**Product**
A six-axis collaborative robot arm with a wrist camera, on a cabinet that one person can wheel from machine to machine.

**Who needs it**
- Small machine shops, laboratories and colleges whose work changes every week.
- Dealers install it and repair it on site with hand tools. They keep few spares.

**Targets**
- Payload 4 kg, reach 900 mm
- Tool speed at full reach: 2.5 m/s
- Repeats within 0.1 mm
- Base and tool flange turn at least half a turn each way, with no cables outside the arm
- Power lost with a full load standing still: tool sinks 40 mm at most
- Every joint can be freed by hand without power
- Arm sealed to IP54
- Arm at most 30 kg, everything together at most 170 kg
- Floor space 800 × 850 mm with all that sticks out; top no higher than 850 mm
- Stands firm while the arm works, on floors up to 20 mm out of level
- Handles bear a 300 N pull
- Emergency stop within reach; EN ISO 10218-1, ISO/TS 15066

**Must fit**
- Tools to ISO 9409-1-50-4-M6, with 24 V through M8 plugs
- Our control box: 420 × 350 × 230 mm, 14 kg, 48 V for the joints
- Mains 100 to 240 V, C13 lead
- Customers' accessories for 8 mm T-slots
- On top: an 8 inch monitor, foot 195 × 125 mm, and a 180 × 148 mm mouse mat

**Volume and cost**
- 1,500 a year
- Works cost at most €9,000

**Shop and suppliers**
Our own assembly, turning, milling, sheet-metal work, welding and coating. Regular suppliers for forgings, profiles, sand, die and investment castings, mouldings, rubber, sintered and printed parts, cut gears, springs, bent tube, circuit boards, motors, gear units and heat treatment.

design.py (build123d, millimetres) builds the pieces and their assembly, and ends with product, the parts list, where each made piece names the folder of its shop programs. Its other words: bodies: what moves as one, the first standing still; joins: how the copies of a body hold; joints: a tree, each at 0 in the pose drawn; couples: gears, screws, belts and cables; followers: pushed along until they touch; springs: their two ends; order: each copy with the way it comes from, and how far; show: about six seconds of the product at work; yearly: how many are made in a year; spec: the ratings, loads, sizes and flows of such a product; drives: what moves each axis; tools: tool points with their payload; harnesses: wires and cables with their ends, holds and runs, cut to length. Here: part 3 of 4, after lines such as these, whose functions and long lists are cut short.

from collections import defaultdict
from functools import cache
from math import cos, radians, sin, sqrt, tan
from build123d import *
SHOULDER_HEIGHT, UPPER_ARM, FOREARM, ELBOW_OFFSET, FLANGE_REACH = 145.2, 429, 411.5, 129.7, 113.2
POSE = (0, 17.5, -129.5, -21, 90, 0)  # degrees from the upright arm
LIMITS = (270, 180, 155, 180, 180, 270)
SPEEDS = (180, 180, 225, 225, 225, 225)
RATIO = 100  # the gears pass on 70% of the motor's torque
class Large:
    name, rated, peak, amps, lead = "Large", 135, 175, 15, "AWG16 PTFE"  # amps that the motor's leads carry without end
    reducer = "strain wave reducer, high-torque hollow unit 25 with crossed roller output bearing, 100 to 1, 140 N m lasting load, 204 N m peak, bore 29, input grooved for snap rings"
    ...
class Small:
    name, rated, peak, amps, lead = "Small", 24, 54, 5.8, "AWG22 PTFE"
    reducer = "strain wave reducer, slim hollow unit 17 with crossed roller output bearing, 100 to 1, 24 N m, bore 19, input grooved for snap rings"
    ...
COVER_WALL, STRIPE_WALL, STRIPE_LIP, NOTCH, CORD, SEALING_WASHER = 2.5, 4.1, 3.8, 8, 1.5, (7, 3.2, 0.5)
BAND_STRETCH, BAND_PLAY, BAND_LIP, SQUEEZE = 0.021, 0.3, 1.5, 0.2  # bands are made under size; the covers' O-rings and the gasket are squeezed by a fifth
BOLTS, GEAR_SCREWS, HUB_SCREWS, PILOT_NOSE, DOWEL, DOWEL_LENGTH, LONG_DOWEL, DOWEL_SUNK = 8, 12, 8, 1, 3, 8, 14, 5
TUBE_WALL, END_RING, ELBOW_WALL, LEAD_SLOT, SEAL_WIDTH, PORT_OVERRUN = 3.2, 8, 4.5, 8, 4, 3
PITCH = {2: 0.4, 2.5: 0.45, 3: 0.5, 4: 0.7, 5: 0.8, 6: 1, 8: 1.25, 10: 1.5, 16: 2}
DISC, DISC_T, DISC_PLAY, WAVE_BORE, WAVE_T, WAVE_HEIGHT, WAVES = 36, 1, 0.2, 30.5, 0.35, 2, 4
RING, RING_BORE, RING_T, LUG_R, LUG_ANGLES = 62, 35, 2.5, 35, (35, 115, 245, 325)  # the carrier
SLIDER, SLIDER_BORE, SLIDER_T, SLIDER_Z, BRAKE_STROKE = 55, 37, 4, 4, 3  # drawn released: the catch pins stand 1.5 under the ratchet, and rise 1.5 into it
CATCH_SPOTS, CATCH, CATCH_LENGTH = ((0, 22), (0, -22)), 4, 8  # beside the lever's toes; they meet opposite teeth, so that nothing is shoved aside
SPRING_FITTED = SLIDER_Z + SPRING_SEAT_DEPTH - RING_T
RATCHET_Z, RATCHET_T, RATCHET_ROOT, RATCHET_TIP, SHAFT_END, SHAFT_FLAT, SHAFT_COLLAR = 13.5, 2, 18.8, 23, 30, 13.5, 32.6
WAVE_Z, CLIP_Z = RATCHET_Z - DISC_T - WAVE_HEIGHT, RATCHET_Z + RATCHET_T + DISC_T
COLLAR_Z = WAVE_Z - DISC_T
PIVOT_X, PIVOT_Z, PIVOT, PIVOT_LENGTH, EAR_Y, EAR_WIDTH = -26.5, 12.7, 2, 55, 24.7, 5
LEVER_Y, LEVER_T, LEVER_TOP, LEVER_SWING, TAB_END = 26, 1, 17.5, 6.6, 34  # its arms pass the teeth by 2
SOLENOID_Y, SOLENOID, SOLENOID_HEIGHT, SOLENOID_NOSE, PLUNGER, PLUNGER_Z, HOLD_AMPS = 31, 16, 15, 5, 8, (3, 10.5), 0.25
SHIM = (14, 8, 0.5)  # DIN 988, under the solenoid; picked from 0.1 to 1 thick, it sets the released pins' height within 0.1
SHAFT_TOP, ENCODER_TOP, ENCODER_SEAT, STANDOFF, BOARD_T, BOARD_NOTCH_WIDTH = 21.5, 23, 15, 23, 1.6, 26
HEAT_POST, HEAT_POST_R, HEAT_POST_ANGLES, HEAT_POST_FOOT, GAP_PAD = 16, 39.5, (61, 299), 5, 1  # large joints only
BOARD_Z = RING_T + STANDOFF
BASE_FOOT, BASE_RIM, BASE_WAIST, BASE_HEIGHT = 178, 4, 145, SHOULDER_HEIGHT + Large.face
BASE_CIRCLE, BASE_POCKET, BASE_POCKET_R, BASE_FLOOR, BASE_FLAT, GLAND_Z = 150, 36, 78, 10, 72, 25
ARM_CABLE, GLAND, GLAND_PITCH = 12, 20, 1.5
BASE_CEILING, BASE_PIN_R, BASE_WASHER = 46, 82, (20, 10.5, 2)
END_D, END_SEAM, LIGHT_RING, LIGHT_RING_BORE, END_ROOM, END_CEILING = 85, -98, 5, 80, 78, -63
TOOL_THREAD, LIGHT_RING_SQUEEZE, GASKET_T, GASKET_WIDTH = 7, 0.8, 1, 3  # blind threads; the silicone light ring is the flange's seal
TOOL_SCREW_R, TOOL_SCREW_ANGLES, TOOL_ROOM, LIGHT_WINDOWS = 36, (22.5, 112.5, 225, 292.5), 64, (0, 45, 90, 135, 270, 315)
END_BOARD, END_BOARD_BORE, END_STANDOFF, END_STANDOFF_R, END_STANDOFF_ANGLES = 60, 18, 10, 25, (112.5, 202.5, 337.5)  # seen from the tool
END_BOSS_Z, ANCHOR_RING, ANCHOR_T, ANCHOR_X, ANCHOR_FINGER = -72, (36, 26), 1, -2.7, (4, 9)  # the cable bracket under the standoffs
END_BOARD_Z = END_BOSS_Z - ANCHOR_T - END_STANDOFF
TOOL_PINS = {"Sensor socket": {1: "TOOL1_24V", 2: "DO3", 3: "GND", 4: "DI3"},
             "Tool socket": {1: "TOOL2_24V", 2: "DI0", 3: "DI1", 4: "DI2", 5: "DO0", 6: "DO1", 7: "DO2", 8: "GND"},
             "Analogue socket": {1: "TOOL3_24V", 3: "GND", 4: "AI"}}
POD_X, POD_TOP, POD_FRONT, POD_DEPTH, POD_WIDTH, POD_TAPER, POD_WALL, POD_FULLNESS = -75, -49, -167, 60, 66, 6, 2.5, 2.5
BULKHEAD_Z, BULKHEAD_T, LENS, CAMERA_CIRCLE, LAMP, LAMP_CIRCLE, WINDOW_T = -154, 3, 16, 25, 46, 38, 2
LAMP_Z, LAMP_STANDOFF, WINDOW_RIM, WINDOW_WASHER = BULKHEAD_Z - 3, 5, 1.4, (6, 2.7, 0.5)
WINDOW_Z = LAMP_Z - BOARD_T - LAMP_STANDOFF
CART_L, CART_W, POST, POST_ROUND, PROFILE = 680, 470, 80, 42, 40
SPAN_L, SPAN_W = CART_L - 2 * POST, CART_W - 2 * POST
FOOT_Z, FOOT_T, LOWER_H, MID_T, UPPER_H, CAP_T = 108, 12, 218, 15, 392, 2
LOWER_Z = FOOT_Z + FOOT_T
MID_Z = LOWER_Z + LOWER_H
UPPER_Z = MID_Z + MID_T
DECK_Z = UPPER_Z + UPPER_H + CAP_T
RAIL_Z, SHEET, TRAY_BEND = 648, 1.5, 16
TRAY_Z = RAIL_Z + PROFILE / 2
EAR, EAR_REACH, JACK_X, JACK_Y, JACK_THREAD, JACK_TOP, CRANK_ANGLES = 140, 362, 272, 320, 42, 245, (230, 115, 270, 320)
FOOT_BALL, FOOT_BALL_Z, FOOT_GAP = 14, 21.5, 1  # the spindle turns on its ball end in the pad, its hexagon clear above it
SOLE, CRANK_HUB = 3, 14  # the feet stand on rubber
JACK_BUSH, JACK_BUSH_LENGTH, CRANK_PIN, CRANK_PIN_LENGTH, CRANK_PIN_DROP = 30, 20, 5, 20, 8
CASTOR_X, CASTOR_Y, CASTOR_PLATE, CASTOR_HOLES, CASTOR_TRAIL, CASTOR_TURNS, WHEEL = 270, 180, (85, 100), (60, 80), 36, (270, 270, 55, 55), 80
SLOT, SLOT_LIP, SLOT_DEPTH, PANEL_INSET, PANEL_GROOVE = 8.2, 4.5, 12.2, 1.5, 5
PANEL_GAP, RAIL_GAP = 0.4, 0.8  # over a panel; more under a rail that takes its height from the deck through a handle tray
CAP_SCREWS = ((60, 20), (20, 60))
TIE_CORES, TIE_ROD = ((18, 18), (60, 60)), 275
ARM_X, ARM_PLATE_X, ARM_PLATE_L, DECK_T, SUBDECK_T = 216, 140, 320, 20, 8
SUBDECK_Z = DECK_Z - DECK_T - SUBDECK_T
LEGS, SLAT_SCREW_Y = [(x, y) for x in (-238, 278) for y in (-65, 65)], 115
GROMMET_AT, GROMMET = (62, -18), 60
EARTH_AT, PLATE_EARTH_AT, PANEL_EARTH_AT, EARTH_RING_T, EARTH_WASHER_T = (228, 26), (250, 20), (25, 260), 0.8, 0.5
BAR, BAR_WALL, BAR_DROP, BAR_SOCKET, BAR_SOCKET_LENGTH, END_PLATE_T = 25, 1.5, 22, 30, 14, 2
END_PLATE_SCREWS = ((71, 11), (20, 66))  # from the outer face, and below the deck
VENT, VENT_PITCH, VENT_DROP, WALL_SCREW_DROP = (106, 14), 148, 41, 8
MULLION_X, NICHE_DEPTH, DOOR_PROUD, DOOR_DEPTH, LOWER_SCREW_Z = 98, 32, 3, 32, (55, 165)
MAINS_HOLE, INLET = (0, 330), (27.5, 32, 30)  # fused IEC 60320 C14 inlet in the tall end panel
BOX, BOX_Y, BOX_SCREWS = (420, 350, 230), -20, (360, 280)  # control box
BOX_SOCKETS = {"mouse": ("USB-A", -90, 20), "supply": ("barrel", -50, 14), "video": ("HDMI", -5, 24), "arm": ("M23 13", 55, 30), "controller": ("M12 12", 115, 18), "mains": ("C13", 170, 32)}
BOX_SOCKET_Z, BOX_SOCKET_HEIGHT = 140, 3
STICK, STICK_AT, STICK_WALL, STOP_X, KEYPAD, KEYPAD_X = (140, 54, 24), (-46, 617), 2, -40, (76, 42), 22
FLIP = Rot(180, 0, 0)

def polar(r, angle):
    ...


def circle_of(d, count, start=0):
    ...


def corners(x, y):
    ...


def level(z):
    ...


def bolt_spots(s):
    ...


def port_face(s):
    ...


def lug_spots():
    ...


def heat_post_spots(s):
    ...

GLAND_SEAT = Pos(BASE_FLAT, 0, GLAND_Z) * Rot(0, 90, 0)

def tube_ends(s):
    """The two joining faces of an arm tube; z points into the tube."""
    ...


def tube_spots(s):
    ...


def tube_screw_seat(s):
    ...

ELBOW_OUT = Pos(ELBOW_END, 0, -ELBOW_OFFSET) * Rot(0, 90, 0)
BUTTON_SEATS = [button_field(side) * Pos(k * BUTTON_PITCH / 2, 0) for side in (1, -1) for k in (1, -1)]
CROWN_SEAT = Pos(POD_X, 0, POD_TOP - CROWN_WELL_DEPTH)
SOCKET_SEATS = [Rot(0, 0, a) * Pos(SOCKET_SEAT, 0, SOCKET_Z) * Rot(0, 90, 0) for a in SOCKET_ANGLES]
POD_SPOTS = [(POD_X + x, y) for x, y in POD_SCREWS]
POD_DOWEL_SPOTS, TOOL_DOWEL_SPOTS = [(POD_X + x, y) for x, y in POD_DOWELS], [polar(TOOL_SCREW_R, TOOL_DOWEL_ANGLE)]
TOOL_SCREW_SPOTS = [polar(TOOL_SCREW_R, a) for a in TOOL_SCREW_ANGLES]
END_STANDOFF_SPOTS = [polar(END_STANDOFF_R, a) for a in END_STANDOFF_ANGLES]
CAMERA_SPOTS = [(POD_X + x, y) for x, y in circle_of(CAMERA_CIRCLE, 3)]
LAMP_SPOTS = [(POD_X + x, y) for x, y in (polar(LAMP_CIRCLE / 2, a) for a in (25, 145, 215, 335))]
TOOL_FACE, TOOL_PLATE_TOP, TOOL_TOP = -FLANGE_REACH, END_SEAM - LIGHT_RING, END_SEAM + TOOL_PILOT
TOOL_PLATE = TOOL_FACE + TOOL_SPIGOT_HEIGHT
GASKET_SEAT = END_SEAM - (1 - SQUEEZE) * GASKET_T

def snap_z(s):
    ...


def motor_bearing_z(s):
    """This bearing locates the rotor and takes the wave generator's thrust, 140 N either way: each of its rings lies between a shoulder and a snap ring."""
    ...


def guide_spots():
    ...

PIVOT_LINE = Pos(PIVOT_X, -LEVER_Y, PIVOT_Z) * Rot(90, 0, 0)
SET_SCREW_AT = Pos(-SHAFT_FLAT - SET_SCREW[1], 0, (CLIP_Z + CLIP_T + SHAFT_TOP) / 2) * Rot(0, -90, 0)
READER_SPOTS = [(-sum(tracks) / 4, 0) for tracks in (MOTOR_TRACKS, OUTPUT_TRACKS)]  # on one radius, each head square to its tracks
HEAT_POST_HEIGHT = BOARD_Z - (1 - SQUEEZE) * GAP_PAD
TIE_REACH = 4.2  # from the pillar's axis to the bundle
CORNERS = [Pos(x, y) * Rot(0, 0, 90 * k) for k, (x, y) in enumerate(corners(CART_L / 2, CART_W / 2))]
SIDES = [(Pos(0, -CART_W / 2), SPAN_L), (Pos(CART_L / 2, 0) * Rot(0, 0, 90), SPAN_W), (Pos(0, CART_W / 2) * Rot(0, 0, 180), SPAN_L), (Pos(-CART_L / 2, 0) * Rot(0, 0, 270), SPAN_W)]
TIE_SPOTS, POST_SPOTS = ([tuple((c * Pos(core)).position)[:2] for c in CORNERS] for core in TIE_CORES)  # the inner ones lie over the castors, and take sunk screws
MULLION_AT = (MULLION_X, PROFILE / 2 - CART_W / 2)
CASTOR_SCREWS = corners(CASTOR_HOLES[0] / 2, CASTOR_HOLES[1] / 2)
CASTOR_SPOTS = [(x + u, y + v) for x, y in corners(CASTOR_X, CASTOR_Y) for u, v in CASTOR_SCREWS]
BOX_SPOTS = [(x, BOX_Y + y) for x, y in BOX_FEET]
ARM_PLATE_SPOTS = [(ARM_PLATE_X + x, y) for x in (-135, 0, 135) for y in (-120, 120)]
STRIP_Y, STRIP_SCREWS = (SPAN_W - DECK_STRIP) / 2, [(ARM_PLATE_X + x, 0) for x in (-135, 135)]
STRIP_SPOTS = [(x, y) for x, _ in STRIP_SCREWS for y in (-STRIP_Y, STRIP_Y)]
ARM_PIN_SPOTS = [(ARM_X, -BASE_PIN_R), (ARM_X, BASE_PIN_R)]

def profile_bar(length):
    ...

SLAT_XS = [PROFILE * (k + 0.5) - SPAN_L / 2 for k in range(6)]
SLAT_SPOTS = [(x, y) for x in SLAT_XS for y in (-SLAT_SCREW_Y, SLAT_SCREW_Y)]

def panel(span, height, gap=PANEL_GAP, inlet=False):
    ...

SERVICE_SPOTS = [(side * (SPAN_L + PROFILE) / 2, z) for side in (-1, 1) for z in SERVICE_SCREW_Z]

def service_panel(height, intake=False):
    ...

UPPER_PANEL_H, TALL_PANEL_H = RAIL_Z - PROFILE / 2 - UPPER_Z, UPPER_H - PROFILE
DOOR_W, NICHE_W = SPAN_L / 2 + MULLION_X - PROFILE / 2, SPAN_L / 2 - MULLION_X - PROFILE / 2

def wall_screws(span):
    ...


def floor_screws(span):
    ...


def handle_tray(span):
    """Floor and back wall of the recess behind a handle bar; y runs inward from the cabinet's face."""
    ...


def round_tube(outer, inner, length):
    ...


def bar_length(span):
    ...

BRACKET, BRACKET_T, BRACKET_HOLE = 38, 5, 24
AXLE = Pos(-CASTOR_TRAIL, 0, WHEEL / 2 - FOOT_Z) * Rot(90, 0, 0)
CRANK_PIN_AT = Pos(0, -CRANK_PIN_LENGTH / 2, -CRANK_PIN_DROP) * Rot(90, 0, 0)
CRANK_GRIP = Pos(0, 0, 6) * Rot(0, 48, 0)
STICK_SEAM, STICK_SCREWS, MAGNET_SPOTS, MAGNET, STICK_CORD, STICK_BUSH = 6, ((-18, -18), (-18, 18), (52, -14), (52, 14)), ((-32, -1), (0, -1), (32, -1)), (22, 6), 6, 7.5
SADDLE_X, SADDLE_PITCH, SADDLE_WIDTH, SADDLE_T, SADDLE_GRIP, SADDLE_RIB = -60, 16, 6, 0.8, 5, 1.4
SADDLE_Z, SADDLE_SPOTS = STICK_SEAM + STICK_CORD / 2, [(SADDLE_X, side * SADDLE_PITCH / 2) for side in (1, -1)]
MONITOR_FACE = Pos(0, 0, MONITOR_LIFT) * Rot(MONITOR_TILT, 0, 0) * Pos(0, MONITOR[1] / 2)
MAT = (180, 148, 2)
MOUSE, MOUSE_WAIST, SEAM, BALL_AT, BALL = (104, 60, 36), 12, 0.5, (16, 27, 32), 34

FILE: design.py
def make_short_rail():
    return profile_bar(SPAN_W)


def make_upper_long_panel():
    return panel(SPAN_L, UPPER_PANEL_H, RAIL_GAP)


def make_upper_end_panel():
    return panel(SPAN_W, UPPER_PANEL_H, RAIL_GAP)


def make_tall_end_panel():
    return panel(SPAN_W, TALL_PANEL_H, inlet=True)


def make_upper_back_panel():
    return service_panel(UPPER_PANEL_H + 12, intake=True)


def make_lower_back_panel():
    return service_panel(LOWER_H)


def make_lower_end_panel():
    return panel(SPAN_W, LOWER_H)


def make_long_handle_tray():
    return handle_tray(SPAN_L)


def make_short_handle_tray():
    return handle_tray(SPAN_W)


def make_long_handle_bar():
    return round_tube(BAR, BAR - 2 * BAR_WALL, bar_length(SPAN_L))


def make_short_handle_bar():
    return round_tube(BAR, BAR - 2 * BAR_WALL, bar_length(SPAN_W))


def make_bar_socket():
    return round_tube(BAR_SOCKET, BAR + 0.2, BAR_SOCKET_LENGTH)


# ---------------------------------------------------------------- where the links stand
BASE = Pos(ARM_X, 0, DECK_Z) * Rot(0, 0, 180)
OUT1 = BASE * level(SHOULDER_HEIGHT)
J1 = OUT1 * Rot(0, 0, POSE[0])
OUT2 = J1 * port_face(Large) * level(-Large.face)
J2 = OUT2 * Rot(0, 0, 180 + POSE[1])
UPPER_START = J2 * port_face(Large)
UPPER_END = UPPER_START * tube_ends(Large)[1]
J3 = UPPER_END * port_face(Large).inverse()
OUT3 = J3 * Rot(0, 0, 180 + POSE[2])
FORE_START = OUT3 * ELBOW_OUT
FORE_END = FORE_START * tube_ends(Small)[1]
J4 = FORE_END * port_face(Small).inverse()
OUT4 = J4 * Rot(0, 0, 180 + POSE[3])
J5 = OUT4 * level(Small.face) * port_face(Small).inverse()
OUT5 = J5 * Rot(0, 0, POSE[4])
J6 = OUT5 * level(Small.face) * port_face(Small).inverse()
OUT6 = J6 * Rot(0, 0, POSE[5])
# size, housing, output, the link that the housing belongs to, the link that its output belongs to
MODULES = [(Large, J1, OUT1, "shoulder", "cart"), (Large, J2, OUT2, "upper arm", "shoulder"), (Large, J3, OUT3, "upper arm", "forearm"),
           (Small, J4, OUT4, "forearm", "wrist 1"), (Small, J5, OUT5, "wrist 1", "wrist 2"), (Small, J6, OUT6, "wrist 2", "end module")]
# The bundle that comes in and the one that goes on are each tied to a pillar: its index, the way round, and the height.
TIES = {(Large, "in"): (3, -1, 64), (Large, "out"): (1, 1, 64), (Small, "in"): (2, -1, 49.5), (Small, "out"): (1, -1, 49.5)}
TRUNK_D = (7, 7, 7, 6, 5, 5, 5)
STICK_BACK = Pos(STICK_AT[0], -CART_W / 2, STICK_AT[1]) * Rot(90, 0, 0)
TALL_PANEL_AT = SIDES[1][0] * Pos(0, PANEL_INSET + SHEET, UPPER_Z) * Rot(90, 0, 0)
BOX_AT = Pos(0, BOX_Y, UPPER_Z)
MAINS_AT = TALL_PANEL_AT * Pos(MAINS_HOLE)
EARTHS = {"panel": TALL_PANEL_AT * Pos(PANEL_EARTH_AT) * FLIP, "deck": Pos(*EARTH_AT, SUBDECK_Z) * FLIP, "plate": Pos(*PLATE_EARTH_AT, UPPER_Z)}
MONITOR_AT = Pos(-141, 0, DECK_Z) * Rot(0, 0, -4)
MAT_AT = Pos(-103, -83, DECK_Z)
TRACKBALL_AT = Pos(-92, -80, DECK_Z + MAT[2]) * Rot(0, 0, 98)
MOUSE_AT = Pos(168, -127, DECK_Z) * Rot(0, 0, 150)

# ---------------------------------------------------------------- copies, joins and the order of assembly
places, bodies = defaultdict(list), defaultdict(list, cart=[])
joins, joints, couples, drives, springs, followers, order, closing = [], [], [], [], [], [], [], []
HOME, X, Y, Z = Location(), Vector(1, 0, 0), Vector(0, 1, 0), Vector(0, 0, 1)


def point(frame, x=0, y=0, z=0):
    return [round(v, 4) for v in (frame * Pos(x, y, z)).position]


def way(frame, v):
    return [round(c, 7) for c in (frame * Pos(v)).position - frame.position]


def put(piece, body, *where):
    """Places copies of a piece and gives their names."""
    names = [f"{piece}-{len(places[piece]) + k + 1}" for k in range(len(where))]
    places[piece] += where
    bodies[body] += names
    return names


def spread(frame, spots, turned=HOME):
    return [frame * Pos(x, y) * turned for x, y in spots]


def step(names, frame=HOME, side=Z, travel=60):
    return {"put": names, "from": way(frame, side), "travel": travel}


def group(name, steps, frame=HOME, side=Z, travel=60):
    return [{"group": name, "steps": steps}, step([f"@{name}"], frame, side, travel)]


def join(how, names, others):
    joins.extend([a, b, how] for a in names for b in others)


def joint(name, kind, on, frame, axis=Z, **words):
    joints.append({"name": name, "type": kind, "on": on, "moves": words.pop("moves", name), "at": point(frame), "axis": way(frame, axis), **words})


def slot_screws(m, length, seats, under):
    """Screws on their seats, and the slot nuts behind the piece that they clamp."""
    nuts = put(f"Slot nut M{m}", "cart", *[seat * level(-under - SLOT_LIP) for seat in seats])
    return put(f"{'Button' if m == 4 else 'Cap'} screw M{m}x{length}", "cart", *seats), nuts


def sunk_screws(z):
    return step(put("Countersunk screw M8x30", "cart", *spread(level(z), POST_SPOTS, FLIP)), side=-Z)


def undercarriage():
    plate, bushes = put("Foot plate", "cart", level(FOOT_Z)), put("Jack bush", "cart", *spread(level(FOOT_Z - JACK_BUSH_LENGTH), corners(JACK_X, JACK_Y)))
    order.extend([{"put": plate}, step(bushes, side=-Z)])
    join("weld", bushes, plate)
    order.extend([step(put("Lower post", "cart", *[c * level(LOWER_Z) for c in CORNERS])), sunk_screws(FOOT_Z)])
    for k, (x, y) in enumerate(corners(CASTOR_X, CASTOR_Y), 1):
        at = Pos(x, y, FOOT_Z)
        trail = at * Rot(0, 0, CASTOR_TURNS[k - 1])
        order.append(step(put("Castor plate", "cart", at) + put("Castor fork", f"castor {k}", trail) + put("Castor wheel", f"wheel {k}", trail * AXLE), side=-Z, travel=20))
        joint(f"castor {k}", "hinge", "cart", at)
        joint(f"wheel {k}", "hinge", f"castor {k}", trail * AXLE)
    screws = put("Button screw M8x12", "cart", *spread(level(FOOT_Z - 3), CASTOR_SPOTS, FLIP))
    order.extend({"put": screws[k::4], "path": [[0, 0, -14], [u, v, 0]]} for k, (u, v) in enumerate(CASTOR_SCREWS))
    for k, ((x, y), turned) in enumerate(zip(corners(JACK_X, JACK_Y), CRANK_ANGLES), 1):
        at, foot, pad = Pos(x, y) * Rot(0, 0, turned), f"foot {k}", f"pad {k}"
        spindle = put("Foot spindle", foot, at)
        order.append(step(put("Foot pad", pad, at) + put("Foot sole", pad, at) + spindle, side=-Z, travel=150))
        top = at * level(JACK_TOP)
        hub, cross = put("Crank hub", foot, top), put("Crank pin", foot, top * CRANK_PIN_AT)
        cranks.extend([step(hub + put("Crank grip", foot, top * CRANK_GRIP), travel=20), step(cross, at, -Y, 25)])
        join("press", cross, hub + spindle)
        # Screwed down, the feet lift the cabinet off its castors; they go until the crank's hub meets the plate.
        joint(foot, "screw", "cart", at * level(FOOT_Z), pitch=PITCH[16], range=[rise / PITCH[16] * 360 for rise in (LOWER_Z + CRANK_HUB - JACK_TOP, FOOT_Z - JACK_BUSH_LENGTH - JACK_THREAD)])
        joint(pad, "hinge", foot, at * level(FOOT_BALL_Z))  # the pad stands still on the floor while the spindle is cranked


def side_panel(piece, side, z):
    return put(piece, "cart", SIDES[side][0] * Pos(0, PANEL_INSET + SHEET, z) * Rot(90, 0, 0))


def back_panel(piece, z):
    """Screwed on from outside after the wiring: control box, plugs and inner screws are reached through its opening."""
    at = SIDES[2][0] * level(z) * Rot(90, 0, 0)
    screws, nuts = slot_screws(4, 12, spread(at * level(SHEET), SERVICE_SPOTS, Rot(0, 0, 90)), SHEET)
    order.append(step(nuts, travel=UPPER_H))
    closing.extend([step(put(piece, "cart", at), at), step(screws, at)])


def earth_point(name, fastener):
    """A serrated washer, the ring terminal, and the screw or nut that clamps them."""
    at = EARTHS[name]
    return [step(put("Earth lock washer", "cart", at), at, Z, 15), step(put(fastener, "cart", at * level(EARTH_WASHER_T + EARTH_RING_T)), at, Z, 15)]


def lower_storey():
    order.append(step(put("Mullion", "cart", Pos(*MULLION_AT, LOWER_Z))))
    order.append(step(put("Cap screw M8x30", "cart", Pos(*MULLION_AT, FOOT_Z) * FLIP), side=-Z))
    left, right, y = -SPAN_L / 2, SPAN_L / 2, MULLION_AT[1]
    screws, nuts = [], []
    for x, side, under in ((left, 1, SHEET), (left + DOOR_W, -1, SHEET), (right - NICHE_W, 1, SHEET), (right, -1, SHEET + 2)):
        more = slot_screws(4, 12, [Pos(x + side * under, y, LOWER_Z + z) * Rot(0, side * 90, 0) for z in LOWER_SCREW_Z], under)
        screws, nuts = screws + more[0], nuts + more[1]
    order.append(step(nuts, travel=LOWER_H))
    order.append(step(put("Front cover", "cart", Pos(left + DOOR_W / 2, -CART_W / 2 - DOOR_PROUD, LOWER_Z))
                      + put("Niche panel", "cart", Pos(right - NICHE_W / 2, NICHE_DEPTH - CART_W / 2, LOWER_Z) * Rot(0, 0, 180)), side=-Y))
    order.append(step(put("Hinge leaf", "cart", Pos(right - SHEET, -CART_W / 2, LOWER_Z)), side=-Y))
    order.extend([step(screws[:2] + screws[4:6], side=X, travel=20), step(screws[2:4] + screws[6:], side=-X, travel=20)])
    order.append(step(side_panel("Lower end panel", 1, LOWER_Z) + side_panel("Lower end panel", 3, LOWER_Z), travel=LOWER_H + 10))
    back_panel("Lower back panel", LOWER_Z)


def upper_storey():
    table = [{"put": put("Subdeck", "cart", level(SUBDECK_Z))}, step(put("Deck leg", "cart", *spread(level(UPPER_Z), LEGS)), side=-Z),
             step(put("Countersunk screw M8x25", "cart", *spread(level(SUBDECK_Z + SUBDECK_T), LEGS))), step(put("Arm plate", "cart", level(DECK_Z - DECK_T))),
             *[step(put("Deck slat", "cart", Pos(x, 0, DECK_Z))) for x in SLAT_XS],
             step(put("Cap screw M8x20", "cart", *spread(level(SUBDECK_Z), ARM_PLATE_SPOTS, FLIP)) + put("Cap screw M5x14", "cart", *spread(level(SUBDECK_Z), SLAT_SPOTS, FLIP)), side=-Z),
             step(put("Deck strip", "cart", *[Pos(0, y, DECK_Z - DECK_T) for y in (-STRIP_Y, STRIP_Y)])),
             step(put("Cap screw M5x16", "cart", *spread(level(SUBDECK_Z), STRIP_SPOTS, FLIP)), side=-Z), *earth_point("deck", "Earth screw")]
    order.extend(group("middle plate", [
        {"put": put("Middle plate", "cart", level(MID_Z))}, *earth_point("plate", "Earth screw"),
        step(put("Control box", "cart", BOX_AT)), *group("deck", table, travel=250),
        step(put("Cap screw M8x30", "cart", *spread(level(MID_Z), LEGS + BOX_SPOTS, FLIP)), side=-Z),
        step(put("Upper post", "cart", *[c * level(UPPER_Z) for c in CORNERS])), sunk_screws(MID_Z)]))
    order.append(step(put("Cap screw M8x30", "cart", Pos(*MULLION_AT, UPPER_Z))))
    order.append(step(put("Tie rod", "cart", *spread(level(UPPER_Z + 16), TIE_SPOTS)), side=-Z, travel=TIE_ROD))
    order.append(step(put("Lock nut M8", "cart", *spread(level(FOOT_Z), TIE_SPOTS, FLIP)), side=-Z))
    for k, (side, span) in enumerate(SIDES):
        kind, under = ("Long", UPPER_PANEL_H) if span == SPAN_L else ("Short", TALL_PANEL_H if k == 1 else UPPER_PANEL_H)
        if k == 2:
            back_panel("Upper back panel", UPPER_Z)
        elif k == 1:
            sheet, stud = side_panel("Tall end panel", k, UPPER_Z), put("Earth stud", "cart", EARTHS["panel"] * level(-SHEET))
            order.extend(group("inlet panel", [{"put": sheet}, step(stud, MAINS_AT), *earth_point("panel", "Earth nut")], travel=UPPER_H + 10))
            join("press", stud, sheet)
        else:
            order.append(step(side_panel("Upper end panel" if k else "Upper long panel", k, UPPER_Z), travel=UPPER_H + 10))
        ends = [side * Pos(-end * span / 2, PROFILE / 2, UPPER_Z + under) * Rot(0, 0, 90 - 90 * end) for end in (1, -1)]
        rail_screws, rail_nuts = slot_screws(6, 16, [at * Pos(BRACKET_HOLE, 0, -BRACKET_T) * FLIP for at in ends], BRACKET_T)
        post_screws, post_nuts = slot_screws(6, 16, [at * Pos(BRACKET_T, 0, -BRACKET_HOLE) * Rot(0, 90, 0) for at in ends], BRACKET_T)
        tray_screws[k], tray_nuts = slot_screws(4, 12, [side * Pos(x, PROFILE / 2, TRAY_Z + SHEET) for x in floor_screws(span) if k != 1], SHEET)
        order.append(step(post_nuts, travel=170))
        order.extend(group(f"rail {k + 1}", [
            {"put": put(f"{kind} rail", "cart", ends[0] * level(PROFILE / 2) * Rot(0, 90, 0))}, step(rail_nuts + tray_nuts, side, X, span + 10),
            step(put("Corner bracket", "cart", *ends), side=-Z), step(rail_screws, side=-Z)], travel=170))
        for name, at in zip(post_screws, ends):
            inward = [way(side, Y * 90), way(at, X * -65)] if k == 1 else [way(side, Y * 35)]
            order.append({"put": [name], "path": [way(at, X * 40), *inward, way(at, Z * 160)]})

def deck():
    plate, pins = ["Arm plate-1"], put("Dowel 6x16", "cart", *spread(level(DECK_Z - 11), ARM_PIN_SPOTS))
    inlet = put("Mains inlet", "cart", MAINS_AT)
    order.append(step(inlet, MAINS_AT, Z, 40))
    join("snap", inlet, ["Tall end panel-1"])
    grommet = put("Deck grommet", "cart", Pos(*GROMMET_AT, DECK_Z))
    order.append(step(pins + grommet))
    join("press", pins, plate)
    join("snap", grommet, plate)
    for k in (0, 2, 3):
        side, span = SIDES[k]
        kind = "Long" if span == SPAN_L else "Short"
        order.extend([step(put(f"{kind} handle tray", "cart", side * level(TRAY_Z)), travel=90), step(tray_screws[k])])
        order.append(step(put("Button screw M4x6", "cart", *[side * Pos(x, POST - SHEET, DECK_Z - WALL_SCREW_DROP) * Rot(90, 0, 0) for x in wall_screws(span)]), side, -Y))
        ends = [side * Pos(-end * (span / 2 - END_PLATE_T), 0, DECK_Z) for end in (1, -1)]
        seats = lambda y, drop: [at * Pos(0, y, -drop) * Rot(0, 90 * end, 0) for at, end in zip(ends, (1, -1))]
        low, nuts = slot_screws(4, 12, [seat * Rot(0, 0, turned) for seat, turned in zip(seats(*END_PLATE_SCREWS[1]), (0, 180))], END_PLATE_T)
        high = put("Button screw M4x6", "cart", *seats(*END_PLATE_SCREWS[0]))
        plates = put("Bar end plate", "cart", *[at * Location(Plane((shift, 0, 0), x_dir=Y, z_dir=-X)) for at, shift in zip(ends, (0, END_PLATE_T))])
        sockets = put("Bar socket", "cart", *seats(PROFILE / 2, BAR_DROP))
        steps = [{"put": put(f"{kind} handle bar", "cart", seats(PROFILE / 2, BAR_DROP)[0] * level(0.3))}]
        for end, socket, end_plate in zip((-X, X), sockets, plates):
            steps += [step([socket], side, end), step([end_plate], side, end)]
            join("weld", [socket], [end_plate] + steps[0]["put"])
        order.extend([step(nuts, travel=90), *group(f"handle {k + 1}", steps, side, -Y, 90)])
        order.extend({"put": [name], "path": [way(side, along * 20), way(side, out * 90)]} for names, out in ((low, -Y), (high, Z)) for name, along in zip(names, (X, -X)))
    order.append(step(put("Post cap", "cart", *[c * level(DECK_Z - CAP_T) for c in CORNERS])))
    order.append(step(put("Countersunk screw M3x8", "cart", *[c * Pos(x, y, DECK_Z - 0.04) for c in CORNERS for x, y in CAP_SCREWS])))


def dowel(s, piece, body, face, circle=None):
    """The pin that clocks an interface, pressed into its female side."""
    name = put(f"Dowel 3x{DOWEL_LENGTH if circle else LONG_DOWEL}", body, face * Pos(0, (circle or s.bolt_circle) / 2, -DOWEL_SUNK))
    join("press", name, piece)
    return step(name, face, Z, 10)


def brake(n, body, on):
    """Springs lift the catch pins into the ratchet's path; the solenoid presses them clear through the lever."""
    slide, tilt, push = f"J{n} brake", f"J{n} brake lever", f"J{n} solenoid"
    carrier, plate = put("Brake carrier", body, on), put("Sliding plate", slide, on * level(SLIDER_Z))
    catch, pivot = put("Catch pin", slide, *spread(on * level(SLIDER_Z), CATCH_SPOTS)), put("Lever pin", body, on * PIVOT_LINE * level(PIVOT_LENGTH / 2 - LEVER_Y) * FLIP)
    coils = put("Brake spring", body, *spread(on * level(RING_T), guide_spots()))
    guides, lever = put("Guide pin", body, *spread(on * level(RING_T), guide_spots())), put("Brake lever", tilt, on)
    join("press", catch, plate)
    join("press", pivot, carrier)
    seat = on * Pos(0, SOLENOID_Y, BOARD_Z + BOARD_T + SHIM[2])
    solenoid = put("Solenoid", body, seat) + put("Solenoid plunger", push, seat)
    joint(push, "slide", body, seat, range=[0, BRAKE_STROKE])
    joint(tilt, "hinge", body, on * Pos(PIVOT_X, 0, PIVOT_Z), -Y, range=[0, LEVER_SWING])
    joint(slide, "slide", body, on * level(SLIDER_Z), range=[0, BRAKE_STROKE])
    drives.append({"joint": push, "by": solenoid, "rated": 3.8, "peak": 7.1, "speed": 150})
    followers.append({"joint": tilt, "between": [lever[0], solenoid[1]], "toward": 1})
    followers.append({"joint": slide, "between": [plate[0], lever[0]], "toward": 1})
    springs.extend({"copy": name, "from": [body, point(on, x, y, RING_T)], "to": [slide, point(on, x, y, RING_T + SPRING_FITTED)]} for name, (x, y) in zip(coils, guide_spots()))
    steps = [{"put": carrier}, step(coils, on), *group(f"J{n} catch", [{"put": plate}, step(catch, on)], on), step(guides, on), step(lever, on), step(pivot, on, Y)]
    return group(f"J{n} brake set", steps, on, Z, 70), solenoid


def slip_clutch(n, s, spin, on):
    """The ratchet between its friction discs; a third disc is the wave spring's seat."""
    seat, lower, upper = put("Friction disc", spin, *[on * level(z) for z in (COLLAR_Z, RATCHET_Z - DISC_T, RATCHET_Z + RATCHET_T)])
    washers = put(f"{s.name} wave washer", spin, *[on * level(WAVE_Z + k * WAVE_T) for k in range(s.wave_washers)])
    wheel = put("Ratchet", f"J{n} ratchet", on * level(RATCHET_Z))
    joint(f"J{n} ratchet", "hinge", spin, on * level(RATCHET_Z), holds_by=[lower, *wheel])
    return [step([name], on) for name in (seat, *washers, lower, *wheel, upper)]


def heat_posts(s, body, on):
    layers = (("Heat post", 0), ("Cap screw M3x10", HEAT_POST_FOOT), ("Gap pad", HEAT_POST_HEIGHT))
    posts, screws, pads = (put(piece, body, *spread(on * level(z), heat_post_spots(s))) for piece, z in layers)
    joins.extend([*pair, "glue"] for pair in zip(pads, posts))
    return [step(names, on) for names in (posts, screws, pads) if names]


def stretch_on(belt, seats):
    join("press", belt, seats)  # the band is stretched over its link and grips by its own tension
    closing.append({"put": belt, "in_place": "opened"})


def module(n):
    """Builds joint n on the bench, without its cover. The screws of the arm have a locking patch."""
    s, at, out, body, driven = MODULES[n - 1]
    part = lambda piece, on, *where: put(f"{s.name} {piece}", on, *where)
    spin, on = f"J{n} rotor", at * level(s.deck)
    shell, case, output, cam = part("housing", body, at), part("reducer case", body, at), part("reducer output", driven, out), part("wave generator", spin, at)
    iron, magnets, shaft = part("stator", body, at * level(s.stack_z)), part("rotor", spin, at * level(s.stack_z)), part("rotor shaft", spin, at)
    windings = part("end winding", body, at * level(s.stack_z) * FLIP, at * level(s.stack_z + s.stack))
    bearing = part("motor bearing outer", body, at * level(motor_bearing_z(s))) + part("motor bearing inner", spin, at * level(motor_bearing_z(s)))
    steady = part("tube bearing outer", spin, at * level(s.input_end)) + part("tube bearing inner", driven, at * level(s.input_end))
    seal, flange, tube = part("shaft seal", body, at * level(s.gear_end - SEAL_WIDTH)), part("output flange", driven, out), part("cable tube", driven, out)
    keepers = part("bore snap ring", body, at * level(snap_z(s))) + part("shaft snap ring", spin, at * level(snap_z(s)))
    # The cable tube slides into its bearing, which is bonded where it comes to stand, and so carries no thrust.
    # The motor bearing and the seal sit tight in the reducer's own seats, which are drawn at nominal size
    for how, a, b in (("glue", iron, shell), ("glue", magnets, shaft), ("press", shaft, cam), ("press", bearing[:1] + seal, case), ("press", bearing[1:], cam),
                      ("snap", keepers[:1], case), ("snap", keepers[1:], cam), ("press", steady[:1], shaft), ("glue", steady[1:], tube), ("press", tube, flange)):
        join(how, a, b)
    bolts = put(f"Hexagon screw M{s.bolt}x{s.bolt_length}", driven, *spread(out * level(s.face + s.rim), bolt_spots(s)))
    gear = [{"put": case + output + cam}, step(bearing, at), step(keepers, at), step(seal, at), *group(f"J{n} rotor set", [{"put": shaft}, step(magnets, at), step(steady, at, -Z)], at)]
    steps = [{"put": shell}, dowel(s, shell, body, at * port_face(s)), step(iron + windings, at, -Z, 80), *group(f"J{n} gear", gear, at, -Z, 110),
             step(put(f"Cap screw M{s.gear_screw}x{s.gear_screw_length}", body, *spread(at * level(s.gear_seat - s.gear_flange_t), circle_of(s.gear_circle, GEAR_SCREWS), FLIP)), at, -Z),
             *group(f"J{n} output", [{"put": flange}, step(tube, at, -Z, 130), step(bolts, at)], at, -Z, 130),
             step(put(f"Cap screw M{s.hub_screw}x{s.hub_screw_length}", driven, *spread(out * level(s.hub_face - s.web), circle_of(s.hub_circle, HUB_SCREWS), FLIP)), at, -Z)]
    brake_steps, solenoid = brake(n, body, on)
    clip, fast, slow = put("Circlip", spin, on * level(CLIP_Z)), put("Motor encoder ring", spin, on), part("output encoder ring", driven, on)
    board, reader = part("drive board", body, on * level(BOARD_Z)), put("Encoder reader", body, *spread(on * level(BOARD_Z), READER_SPOTS))
    for how, a, b in (("snap", clip, shaft), ("glue", slow, tube), ("solder", reader, board)):
        join(how, a, b)
    pillar_spots = [polar(s.pillar_r, a) for a in s.pillar_angles]
    pillars = [put(f"Standoff M3x{length}", body, at * Pos(x, y, s.pillar_top - length))[0] for (x, y), length in zip(pillar_spots, s.pillars)]
    straps = []
    for side, link in (("in", n), ("out", n + 1)):
        k, sense, z = TIES[s, side]
        tie = at * Rot(0, 0, s.pillar_angles[k]) * Pos(s.pillar_r, 0, z)
        bundle = TRUNK_D[link - 1]
        straps += put(f"Cable tie {bundle}", body, tie)
        join("tie", straps[-1:], [pillars[k]])
        ties[n, side] = {"by": straps[-1], "after": straps[-1], "at": point(tie, -TIE_REACH - bundle / 2), "along": way(tie, Y * sense)}
    steps += [*brake_steps, step(put(f"Standoff M3x{STANDOFF}", body, *spread(on * level(RING_T), lug_spots())), at), *slip_clutch(n, s, spin, on),
              step(clip, at), step(fast, at), step(put("Set screw", spin, on * SET_SCREW_AT), at, -X, 10), step(slow, at), *heat_posts(s, body, on), step(pillars, at),
              *group(f"J{n} board", [{"put": board}, step(reader, at, -Z), step(put("Solenoid shim", body, on * Pos(0, SOLENOID_Y, BOARD_Z + BOARD_T)), at), step(solenoid, at),
                                     step(put("Solenoid nut", body, on * Pos(0, SOLENOID_Y, BOARD_Z - 2) * Rot(0, 0, 30)), at, -Z)], at),
              step(put("Button screw M3x6", body, *spread(on * level(BOARD_Z + BOARD_T), lug_spots())), at)]
    order.append({"group": f"J{n}", "steps": steps})
    trim, belt = part("stripe", body, at), part("joint band", body, at * level(s.face + s.rim + BAND_PLAY))
    join("glue", trim, shell)
    stretch_on(belt, shell)
    closing.extend([{"put": straps, "in_place": "tied"}, step(trim, at, Z, 80), step(part("cover seal", body, at), at), step(part("cover", body, at), at),
                    step(put("Sealing washer", body, *spread(at * level(s.pillar_top + COVER_WALL), pillar_spots)), at, Z, 15),
                    step(put("Cover screw", body, *spread(at * level(s.pillar_top + COVER_WALL + SEALING_WASHER[2]), pillar_spots)), at, Z, 15)])
    parent, child = (driven, body) if n <= 2 else (body, driven)
    # The range is the arm's own; where it would meet the cabinet, the controller's work space limits stop it.
    joint(f"J{n}", "hinge", parent, at * level(s.gear_seat), moves=child, range=[-LIMITS[n - 1] - POSE[n - 1], LIMITS[n - 1] - POSE[n - 1]])
    # The rotor turns only while the brake is released, as it is drawn.
    joint(spin, "hinge", body, at * level(motor_bearing_z(s) + 3))
    couples.append({"follows": spin, "drive": f"J{n}", "ratio": RATIO if n <= 2 else -RATIO, "between": cam + output, "unit": True})
    # The large motor gives 2 x 100 x 0.7 = 140 N m without end, as much as its gear bears. Stretched out level with 4 kg, J2 carries 120.
    drives.append({"joint": f"J{n}", "by": iron + magnets, "rated": s.rated, "peak": s.peak, "speed": SPEEDS[n - 1], "brake": True})


def link(s, piece, body, start):
    """An arm tube with its two end flanges, which hold the joining screws captive."""
    tube = put(piece, body, start)
    steps = [{"put": tube}]
    for k, end in enumerate((start * end for end in tube_ends(s)), 1):
        flange = put(f"{s.name} tube flange", body, end)
        bolts = put(f"Hexagon screw M{s.bolt}x{s.bolt_length}", body, *spread(end * level(s.tube_flange), bolt_spots(s)))
        steps += [dowel(s, tube, body, end * level(s.tube_start) * Rot(0, 180, 0), s.tube_circle), *group(f"{body} end {k}", [{"put": flange}, step(bolts, end)], end, -Z),
                  step(put(f"Cap screw M{s.bolt}x{s.bolt_length}", body, *spread(end * level(tube_screw_seat(s)), tube_spots(s), FLIP)), end, -Z)]
        stretch_on(put(f"{s.name} joint band", body, end * level(s.tube_flange - BAND_LIP + BAND_PLAY / 2)), flange + tube)
    return group(f"{body} tube", steps, start)


def arm():
    base, bolts = put("Base", "cart", BASE), circle_of(BASE_CIRCLE, 4, 45)
    order.extend([step(base), step(put("Washer M10", "cart", *spread(BASE * level(BASE_FLOOR - 0.5), bolts))),
                  step(put("Cap screw M10x25", "cart", *spread(BASE * level(BASE_FLOOR - 0.5 + BASE_WASHER[2]), bolts))),
                  step(put("Cable gland", "cart", BASE * GLAND_SEAT), BASE, X, 20), dowel(Large, base, "cart", BASE * level(BASE_HEIGHT))])
    for n in range(1, 7):
        module(n)
    # Pushed back, the captive hexagon screws hold the faces 7.5 apart at most (6 at the wrist), with 3.5 (2) of the pilot's land and the dowel entered.
    # An open spanner then runs them in crosswise from the side, in the slot that the band covers.
    elbow = put("Elbow bend", "forearm", OUT3)
    order.extend([step(["@J1"], J1), step(["@J2"], J2), *link(Large, "Upper arm", "upper arm", UPPER_START), step(["@J3"], UPPER_START),
                  *group("elbow", [{"put": elbow}, dowel(Large, elbow, "forearm", OUT3 * level(Large.face)), dowel(Small, elbow, "forearm", FORE_START)], J3, -Z),
                  *link(Small, "Forearm", "forearm", FORE_START), step(["@J4"], FORE_START), step(["@J5"], J4, -Z), step(["@J6"], J5, -Z)])


END_BOARD_AT = OUT6 * level(END_BOARD_Z) * FLIP
LAMP_AT = OUT6 * Pos(POD_X, 0, LAMP_Z) * FLIP


def end_module():
    part = lambda piece, *where: put(piece, "end module", *where)
    under = lambda names: step(names, OUT6, -Z, 70)
    body = part("End module body", OUT6)
    pins = part("Dowel 3x8", *spread(OUT6 * level(TOOL_TOP + DOWEL_SUNK), TOOL_DOWEL_SPOTS, FLIP), *spread(OUT6 * level(END_SEAM + DOWEL_SUNK), POD_DOWEL_SPOTS, FLIP))
    join("press", pins, body)
    fittings = [("Pod button", seat) for seat in BUTTON_SEATS] + [("Free button", CROWN_SEAT)] + list(zip(TOOL_PINS, SOCKET_SEATS))
    order.extend(group("end body", [{"put": body}, dowel(Small, body, "end module", OUT6 * level(Small.face)), *[step(part(piece, OUT6 * seat), OUT6 * seat, Z, 15) for piece, seat in fittings],
                                    under(pins), under(part("Cable bracket", OUT6 * level(END_BOSS_Z) * FLIP)),
                                    under(part(f"Standoff M3x{END_STANDOFF}", *spread(END_BOARD_AT * level(-END_STANDOFF), END_STANDOFF_SPOTS)))], OUT6, -Z))
    order.extend([under(part("End board", END_BOARD_AT)), under(part("Button screw M3x6", *spread(END_BOARD_AT * level(BOARD_T), END_STANDOFF_SPOTS)))])
    shell = part("Camera shell", OUT6)
    order.extend(group("camera", [{"put": shell}, step(part("Camera", OUT6 * Pos(POD_X, 0, BULKHEAD_Z + BULKHEAD_T)), OUT6, Z, 80), step(part("Camera gasket", OUT6 * level(GASKET_SEAT)), OUT6),
                                  under(part("Button screw M3x6", *spread(OUT6 * level(BULKHEAD_Z), CAMERA_SPOTS, FLIP)))], OUT6, -Z))
    flange, turns = part("Tool flange", OUT6), [OUT6 * Rot(0, 0, a) for a in LIGHT_WINDOWS]
    pipes = part("Light pipe", *turns)
    join("press", pipes, flange)
    order.extend([under(part("Cap screw M3x10", *spread(OUT6 * level(END_SEAM - 4), POD_SPOTS, FLIP))), under(part("Lamp board", LAMP_AT)),
                  under(part("Standoff M2.5x5", *spread(OUT6 * level(LAMP_Z - BOARD_T), LAMP_SPOTS, FLIP))), under(part("Window seal", OUT6)),
                  under(part("Camera window", OUT6 * level(WINDOW_Z - WINDOW_T))), under(part("Window sealing washer", *spread(OUT6 * level(WINDOW_Z - WINDOW_T), LAMP_SPOTS, FLIP))),
                  under(part("Button screw M2.5x6", *spread(OUT6 * level(WINDOW_Z - WINDOW_T - WINDOW_WASHER[2]), LAMP_SPOTS, FLIP))),
                  *group("tool flange", [{"put": flange}, *[step([name], at, -X, 10) for name, at in zip(pipes, turns)],
                                         step(part("Light ring", OUT6 * level(TOOL_PLATE_TOP - LIGHT_RING_SQUEEZE / 2)), OUT6)], OUT6, -Z, 80),
                  under(part("Button screw M4x16", *spread(OUT6 * level(TOOL_PLATE + 3), TOOL_SCREW_SPOTS, FLIP)))])


def controls():
    at, stop = STICK_BACK, STICK_BACK * Pos(STOP_X, 0, STICK[2])
    front, back, keypad = put("Controller front", "cart", at), put("Controller back", "cart", at), put("Keypad", "cart", at * Pos(KEYPAD_X, 0, STICK[2]))
    magnets, button = put("Magnet", "cart", *spread(at * level(-PANEL_INSET), MAGNET_SPOTS)), put("Emergency stop", "cart", stop) + put("Emergency stop head", "emergency stop", stop)
    joint("emergency stop", "slide", "cart", stop, -Z, range=[0, 4], holds_by=button)
    bush = put("Cord bush", "cart", at * Pos(-STICK[0] / 2 - 3, 0, STICK_SEAM) * Rot(0, 90, 0))
    saddle, grips = put("Cord saddle", "cart", at * Pos(SADDLE_X, 0, SADDLE_Z) * FLIP), put("Tapping screw", "cart", *spread(at * level(SADDLE_Z - SADDLE_T), SADDLE_SPOTS, FLIP))
    join("glue", keypad, front)
    join("glue", magnets, back)
    join("magnet", magnets, ["Upper long panel-1"])
    order.extend(group("hand controller", [{"put": front}, step(button, at), step(put("Emergency stop nut", "cart", stop * level(-STICK_WALL - 3)), at, -Z), step(keypad, at),
                                           *[step(names, at, -Z) for names in (bush, saddle, grips, back)],
                                           step(put("Tapping screw", "cart", *spread(at * level(3), STICK_SCREWS, FLIP)) + magnets, at, -Z)], at))
    monitor = put("Monitor", "cart", MONITOR_AT) + put("Monitor screen", "cart", MONITOR_AT * MONITOR_FACE * level(-3))
    mat, mouse = put("Cork mat", "cart", MAT_AT), put("Mouse", "cart", MOUSE_AT)
    trackball = put("Trackball", "cart", TRACKBALL_AT) + put("Trackball ball", "cart", TRACKBALL_AT * Pos(BALL_AT))
    order.extend(step(names) for names in (mat, monitor, trackball, mouse))
    join("rests", monitor[:1] + mat, [f"Deck slat-{k}" for k in range(2, 7)])
    join("rests", trackball[:1], mat)
    join("rests", mouse, ["Arm plate-1", "Deck strip-1"])


tray_screws, ties, cranks = {}, {}, []
for stage in (undercarriage, lower_storey, upper_storey, deck, arm, end_module, controls):
    stage()
order += closing + cranks

# ---------------------------------------------------------------- wiring
# Mains, 100 to 240 V, 220 W typical: fused inlet and mains cord to the control box, which holds the 48 V 20 A supply and the safety relays.
# Earth: from the inlet to the control box, and by a splice to the inlet's panel, the middle plate and the deck that carries the arm.
# 48 V, 4.6 A typical and 15 A for a second: control box, arm cable, J1's board, and from board to board (plug J1 in, J3 out, J7 from elbow to wrist).
# Fuses, none above the plugs and wires behind it: the box and the large boards 12 A (XT30, AWG16); to the wrist 6 A (two XH contacts and
# two AWG22 a pole); small boards 3 A (XH, AWG22); end board 1.25 A; each tool socket 1 A and each output 0.25 A; brake 1 A, time-lag.
# 12 V 0.6 A for the gate drivers and 3.3 V 2 A for logic and encoders: step-down converters on each drive board.
# 24 V 1.5 A for tool sockets, status ring and lamp: converter on the end board. 5 V 0.2 A for the camera: USB from the control box.
# Each motor: the three-phase bridge of its own board, plug J5, which bears the peak current (large: 15 A, 19 for a second, on an MR30 of 15 and 30 A).
# Each brake solenoid: low-side switch with a 12 V gate driver and a shunt, 2 A then 0.25 A, plug J6.
# Each encoder: a read head of its own, soldered under the board. Tool sockets, buttons and lamp: end board, J3 to J7.
# Stop button: two NC contacts, by the controller's cord to the safety relays. The drives slow the arm, and 0.5 s later the relays cut
# the 48 V, so that all brakes fall in (stop category 1).
# The two EtherCAT pairs and the USB pair are screened torsion cables, 1.6 across, good for 1125 degrees a metre; the single wires bear more.
# Only the two long runs in the arm tubes have a braid (J3: 225 degrees a metre). Elsewhere the cores lie loose, so that each twists by itself,
# with a twist loop in the base and under each wrist cover: J1 615 degrees a metre, J2 495, J4 and J5 670, J6 1010.
# Each length goes in while its way is open: through the gland before J1 caps the base, through each hollow shaft before the next link is put on.
# Elbow, tubes and joints are then slid over its free end, and it is plugged under the next cover.
# The camera's USB has a ground of its own and touches no board: its lengths are plugged together under each cover.
BUS = (("TX", "RX"), ("RX", "TX"))
USB = ("USB_5V", "USB_DM", "USB_DP", "USB_GND", "USB_SCREEN")
PAIR, CAMERA_PLUG = {"kind": "2x0.05 screened twisted pair robot cable", "d": 1.6}, "PicoBlade 5"
COLOURS = ("brown", "blue", "white", "black", "grey", "pink", "green", "yellow", "red", "violet", "orange", "turquoise")
TRUNK_AMPS = (12, 11, 8, 5, 3, 2, 0.9)
BOARDS = {n: f"{s.name} drive board-{(n - 1) % 3 + 1}" for n, (s, *_) in enumerate(MODULES, 1)} | {7: "End board-1"}
# From the tie, through the hollow shaft or out of the side port.
WAYS = {
    (Large, "in", "shaft"): [(36, -16, 66), (20, -3, 69), (4, 0, 62), (0, 0, 44), (0, 0, -76)],
    (Large, "out", "shaft"): [(-16, 36, 68), (-8, 20, 69), (0, 4, 62), (0, 0, 44), (0, 0, -76)],
    (Large, "in", "port"): [(42, -20, 63), (47, -9, 53), (47, -7, 36), (54, -6, 19)],
    (Large, "out", "port"): [(-20, 39, 66), (0, 41, 68), (28, 26, 67), (45, 10, 54), (47, 7, 36), (54, 6, 19)],
    (Small, "out", "shaft"): [(-27, -11, 50), (-12, -19, 52), (8, -18, 53), (20, -4, 53), (17, 12, 53), (4, 14, 52), (-1, 4, 46), (0, 0, 35), (0, 0, -55)],
    (Small, "in", "port"): [(25, -20, 49), (32, -11, 45), (34, -7, 34), (36, -7, 22), (41, -5, 8)],
}
BASE_LOOP = [(38, 10, 22), (18, 32, 16), (-12, 34, 12), (-34, 10, 12), (-28, -20, 15), (-6, -22, 24), (0, -6, 40), (0, 0, 56)]
# Where the camera's plugs meet under the cover, and the ways there from the two ties.
CAMERA_PAIRS = {Large: Pos(-22, -22, 62) * Rot(0, 0, 135), Small: Pos(12, 5, 47) * Rot(0, 0, 90)}
CAMERA_WAYS = {(Large, "in"): [(18, -37, 67), (-6, -33, 66)], (Large, "out"): [(-36, 18, 68), (-33, -6, 66)],
               (Small, "in"): [(3, -27, 52), (-1, -18, 47), (8, -9, 46)], (Small, "out"): [(-26, 10, 51), (-12, 16, 50), (3, 19, 48)]}
LARGE_TAILS, SMALL_IN_TAILS, SMALL_OUT_TAILS = [44, 40, 60], [26, 27, 50], [24, 28, 60]  # from a tie to the plugs of power, bus and camera
FREE_LENGTHS = {
    "Arm cable": [515, 23, 440, *LARGE_TAILS], "Link 1": [365, *LARGE_TAILS * 2], "Link 2": [550, *LARGE_TAILS * 2], "Link 3": [690, 23, *LARGE_TAILS[1:], *SMALL_IN_TAILS],
    **dict.fromkeys(("Link 4", "Link 5"), [268, *SMALL_OUT_TAILS, *SMALL_IN_TAILS]), "Link 6": [268, *SMALL_OUT_TAILS, 37, 55, 32],
    **{f"Motor {n}": [85 if n <= 3 else 65] for n in range(1, 7)}, **{f"Brake {n}": [18] for n in range(1, 7)},
    **{f"Tool socket {k}": [65] for k in (1, 2, 3)}, "Buttons": [35, 29, 35, 29, 34, 41], "Camera": [90], "Lamp": [140],
    "Controller cord": [38, 85, 9, 10, 2765], "Monitor video": [910], "Monitor supply": [950], "Mouse cord": [715], "Mains cord": [375, 50, 85, 95, 345],
}
harnesses = []


def along(frame, spots):
    return [point(frame, *spot) for spot in spots]


def end_on(copy, by, frame, at, out, row=Y, **words):
    return {"on": copy, "by": by, "at": point(frame, *at), "out": way(frame, out), "row": way(frame, row), **words}


def camera_plug(body, frame, out, mate):
    """One half of a plug pair that hangs in the line."""
    return {"body": body, "by": CAMERA_PLUG, "at": point(frame), "out": way(frame, out), "row": way(frame, Y), "mates": mate}


def harness(name, after, ends, runs, holds=None, braided=None, **words):
    """Writes each run's free length in, behind the end or hold that it leaves. braided: the index of the run that has a braid."""
    lengths = iter(FREE_LENGTHS[name])
    runs = [[item for stop in run[:-1] for item in ([stop, next(lengths)] if isinstance(stop, str) else [stop])] + run[-1:] for run in runs]
    harnesses.append({"name": name, "after": after, "ends": ends, "holds": holds or {}, "runs": [{"via": run, "cover": "braid"} if k == braided else run for k, run in enumerate(runs)], **words})


def trunk_name(n):
    """The harness that ends at board n."""
    return f"Link {n - 1}" if n > 1 else "Arm cable"


def joint_side(n, side):
    """Plugs, tie, way and tails of the bundle that comes into joint n or leaves it."""
    s, at, _, body, _ = MODULES[n - 1]
    power, bus, toward, mate = ("J1", "J2", -X, f"{trunk_name(n + 1)}.camera out") if side == "in" else ("J7" if n == 3 else "J3", "J4", X, f"{trunk_name(n)}.camera in")
    ends = {f"power {side}": {"board": BOARDS[n], "ref": power}, f"bus {side}": {"board": BOARDS[n], "ref": bus},
            f"camera {side}": camera_plug(body, at * CAMERA_PAIRS[s], toward, mate)}
    tails = [[f"tie {side}", f"power {side}"], [f"tie {side}", f"bus {side}"], [f"tie {side}", *along(at, CAMERA_WAYS[s, side]), f"camera {side}"]]
    return ends, {f"tie {side}": ties[n, side]}, along(at, WAYS[s, side, "shaft" if (n <= 2) == (side == "in") else "port"]), tails


END_CAMERA_PAIR = OUT6 * Pos(-15, -7, END_BOARD_Z - 15)


def end_side():
    """The same for the bundle that comes into the end module."""
    ends = {**{name: {"board": BOARDS[7], "ref": ref, "after": BOARDS[7]} for name, ref in (("power in", "J1"), ("bus in", "J2"))},
            "camera in": camera_plug("end module", END_CAMERA_PAIR, X, "Camera.plug")}
    tie = {"tie": "Cable bracket-1", "at": point(OUT6, 0, 0, END_BOSS_Z - 5), "along": way(OUT6, -Z)}
    return ends, {"tie in": tie}, [], [["tie in", point(OUT6, 1, 0, END_BOARD_Z - 5), name] for name in ends]


def trunk_wires(n):
    """Wires and screened pairs to board n: from the board before, or from the stripped end of the arm cable."""
    power, bus, camera = ("power out", "bus out", "camera out") if n > 1 else ["strip"] * 3
    bus_pin, camera_pin = (0, 0) if n > 1 else (2, 8)
    net = lambda sent, taken: f"{sent}>{taken}" if n > 1 else taken
    ground, plus = ("GND", "black"), (net("+48V_WRIST" if n == 4 else "+48V_OUT", "+48V"), "red")
    poles = [(1, 1, ground), (2, 2, ground), (3, 3, plus), (4, 4, plus)] if n == 4 else [(1, 2, ground), (2, 3, plus)] if n in (5, 6) else [(1, 1, ground), (2, 2, plus)]
    wires = [[name, f"{power}.{a}", f"power in.{b}", f"{'AWG16' if n <= 3 else 'AWG22'} silicone {colour}", 2 * TRUNK_AMPS[n - 1] / len(poles)] for a, b, (name, colour) in poles]
    wires += [[USB[k - 1], f"{camera}.{camera_pin + k}", f"camera in.{k}", f"AWG26 PTFE {colour}", 0.2] for k, colour in ((1, "red"), (4, "black"))]
    pairs = [(camera, "camera in", [(USB[k - 1], camera_pin + k, k) for k in (2, 3, 5)])]
    for k, (sent, taken) in enumerate(BUS):
        lines = [(net(f"OUT_{sent}{pole}", f"IN_{taken}{pole}"), bus_pin + 2 * k + j, 2 - 2 * k + j) for j, pole in enumerate("PN", 1)]
        pairs.append((bus, "bus in", [*lines, (net("GND", "SCREEN"), bus_pin + 5 + k, 5 + k)]))
    return {"wires": wires, "cables": [{**PAIR, "from": start, "to": end, "cores": [[name, str(a), str(b), colour, 0.02] for (name, a, b), colour in zip(cores, ("white", "green", "screen"))]}
                                       for start, end, cores in pairs]}


def box_end(name, **words):
    by, x, _ = BOX_SOCKETS[name]
    return end_on("Control box-1", by, BOX_AT, (x, BOX[1] / 2 + BOX_SOCKET_HEIGHT, BOX_SOCKET_Z), Y, X, exit=way(BOX_AT, Z), **words)


def over_box(name):
    """Across the control box's top, and down its back to a socket."""
    return [*along(BOX_AT * Pos(BOX_SOCKETS[name][1], BOX[1] / 2, BOX[2]), [(0, -45, 50), (0, 10, 25)]), "box"]


def to_box(name, x, y):
    """Down a lane of the deck's grommet, and on to a socket."""
    return [*along(Pos(GROMMET_AT[0] + x, GROMMET_AT[1] + y), [(0, 0, DECK_Z), (0, 0, SUBDECK_Z)]), *over_box(name)]


def arm_wiring():
    ends, tie, up, tails = joint_side(1, "in")
    gland, inner = BASE * GLAND_SEAT, trunk_wires(1)
    cores = [[net, start.split(".")[1], f"{size.split()[-1]} {1.35 if amps > 1 else 0.14} mm2", amps] for net, start, _, size, amps in inner["wires"]]
    cores += [[net, pin, colour, amps] for pair in inner["cables"] for net, pin, _, colour, amps in pair["cores"]]
    hybrid = {"kind": "13x0.08 screened hybrid cable with three screened twisted pairs", "d": ARM_CABLE, "from": "box", "to": "strip", "cores": [[net, pin, pin, *rest] for net, pin, *rest in cores]}
    harness("Arm cable", "Cable gland-1", {"box": box_end("arm", amps=20), "strip": {"by": "strip", "at": point(gland, 0, 0, -15), "along": way(gland, -Z)}, **{k: {**v, "fitted_in_place": True} for k, v in ends.items()}},
            [[*over_box("arm")[::-1], *along(BASE, [(156, 12, -35), (142, 6, 6)]), "gland", "strip"], ["strip", *along(BASE, BASE_LOOP), *up[::-1], "tie in"], *tails],
            {"gland": {"by": "Cable gland-1", "at": point(gland, 0, 0, 8), "along": way(gland, Z)}, **tie}, wires=inner["wires"], cables=[hybrid, *inner["cables"]])
    between = {3: along(UPPER_START, [(0, 0, 30)]) + along(UPPER_END, [(0, 0, 30)]),
               4: along(OUT3, [(4, 0, -105), (30, 0, -127)]) + along(FORE_START, [(0, 0, 30)]) + along(FORE_END, [(0, 0, 25)])}
    for n in range(2, 8):
        sources, first_tie, down, first_tails = joint_side(n - 1, "out")
        ends, tie, up, tails = joint_side(n, "in") if n < 7 else end_side()
        harness(trunk_name(n), f"@J{n - 1}", sources | ends,
                [["tie out", *down, *between.get(n, []), *up[::-1], "tie in"], *first_tails, *tails], first_tie | tie, 0 if n in between else None, **trunk_wires(n))
    for n, (s, at, *_) in enumerate(MODULES, 1):
        top, rise = s.deck + BOARD_Z + BOARD_T, s.port_floor + 1
        share = 1 if s is Large else 2
        leads = [lead for lead in zip("UVW", ("red", "white", "black")) for _ in range(share)]
        winding = end_on(f"{s.name} end winding-{(n - 1) % 3 * 2 + 2}", "lead", at, (s.stator / 2 - s.stator_rim, 0, s.stack_z + s.stack + 2.5), X)
        harness(f"Motor {n}", f"@J{n} board", {"motor": winding, "plug": {"board": BOARDS[n], "ref": "J5", "fitted_in_place": True}}, [["motor", *along(at, [(rise, 0, s.deck + 6), (rise, 0, top + 8)]), "plug"]],
                wires=[[f"MOTOR_{phase}", f"motor.{k}", f"plug.{k}", f"{s.lead} {colour}", s.amps / share] for k, (phase, colour) in enumerate(leads, 1)])
        harness(f"Brake {n}", f"@J{n} board", {"coil": end_on(f"Solenoid-{n}", "lead", at, (SOLENOID / 2, SOLENOID_Y, top + SOLENOID_HEIGHT - 1), X), "plug": {"board": BOARDS[n], "ref": "J6"}}, [["coil", "plug"]],
                wires=[[net, f"coil.{k}", f"plug.{k}", f"AWG28 silicone {colour}", HOLD_AMPS] for k, net, colour in ((1, "BRAKE_48V", "red"), (2, "BRAKE", "blue"))])
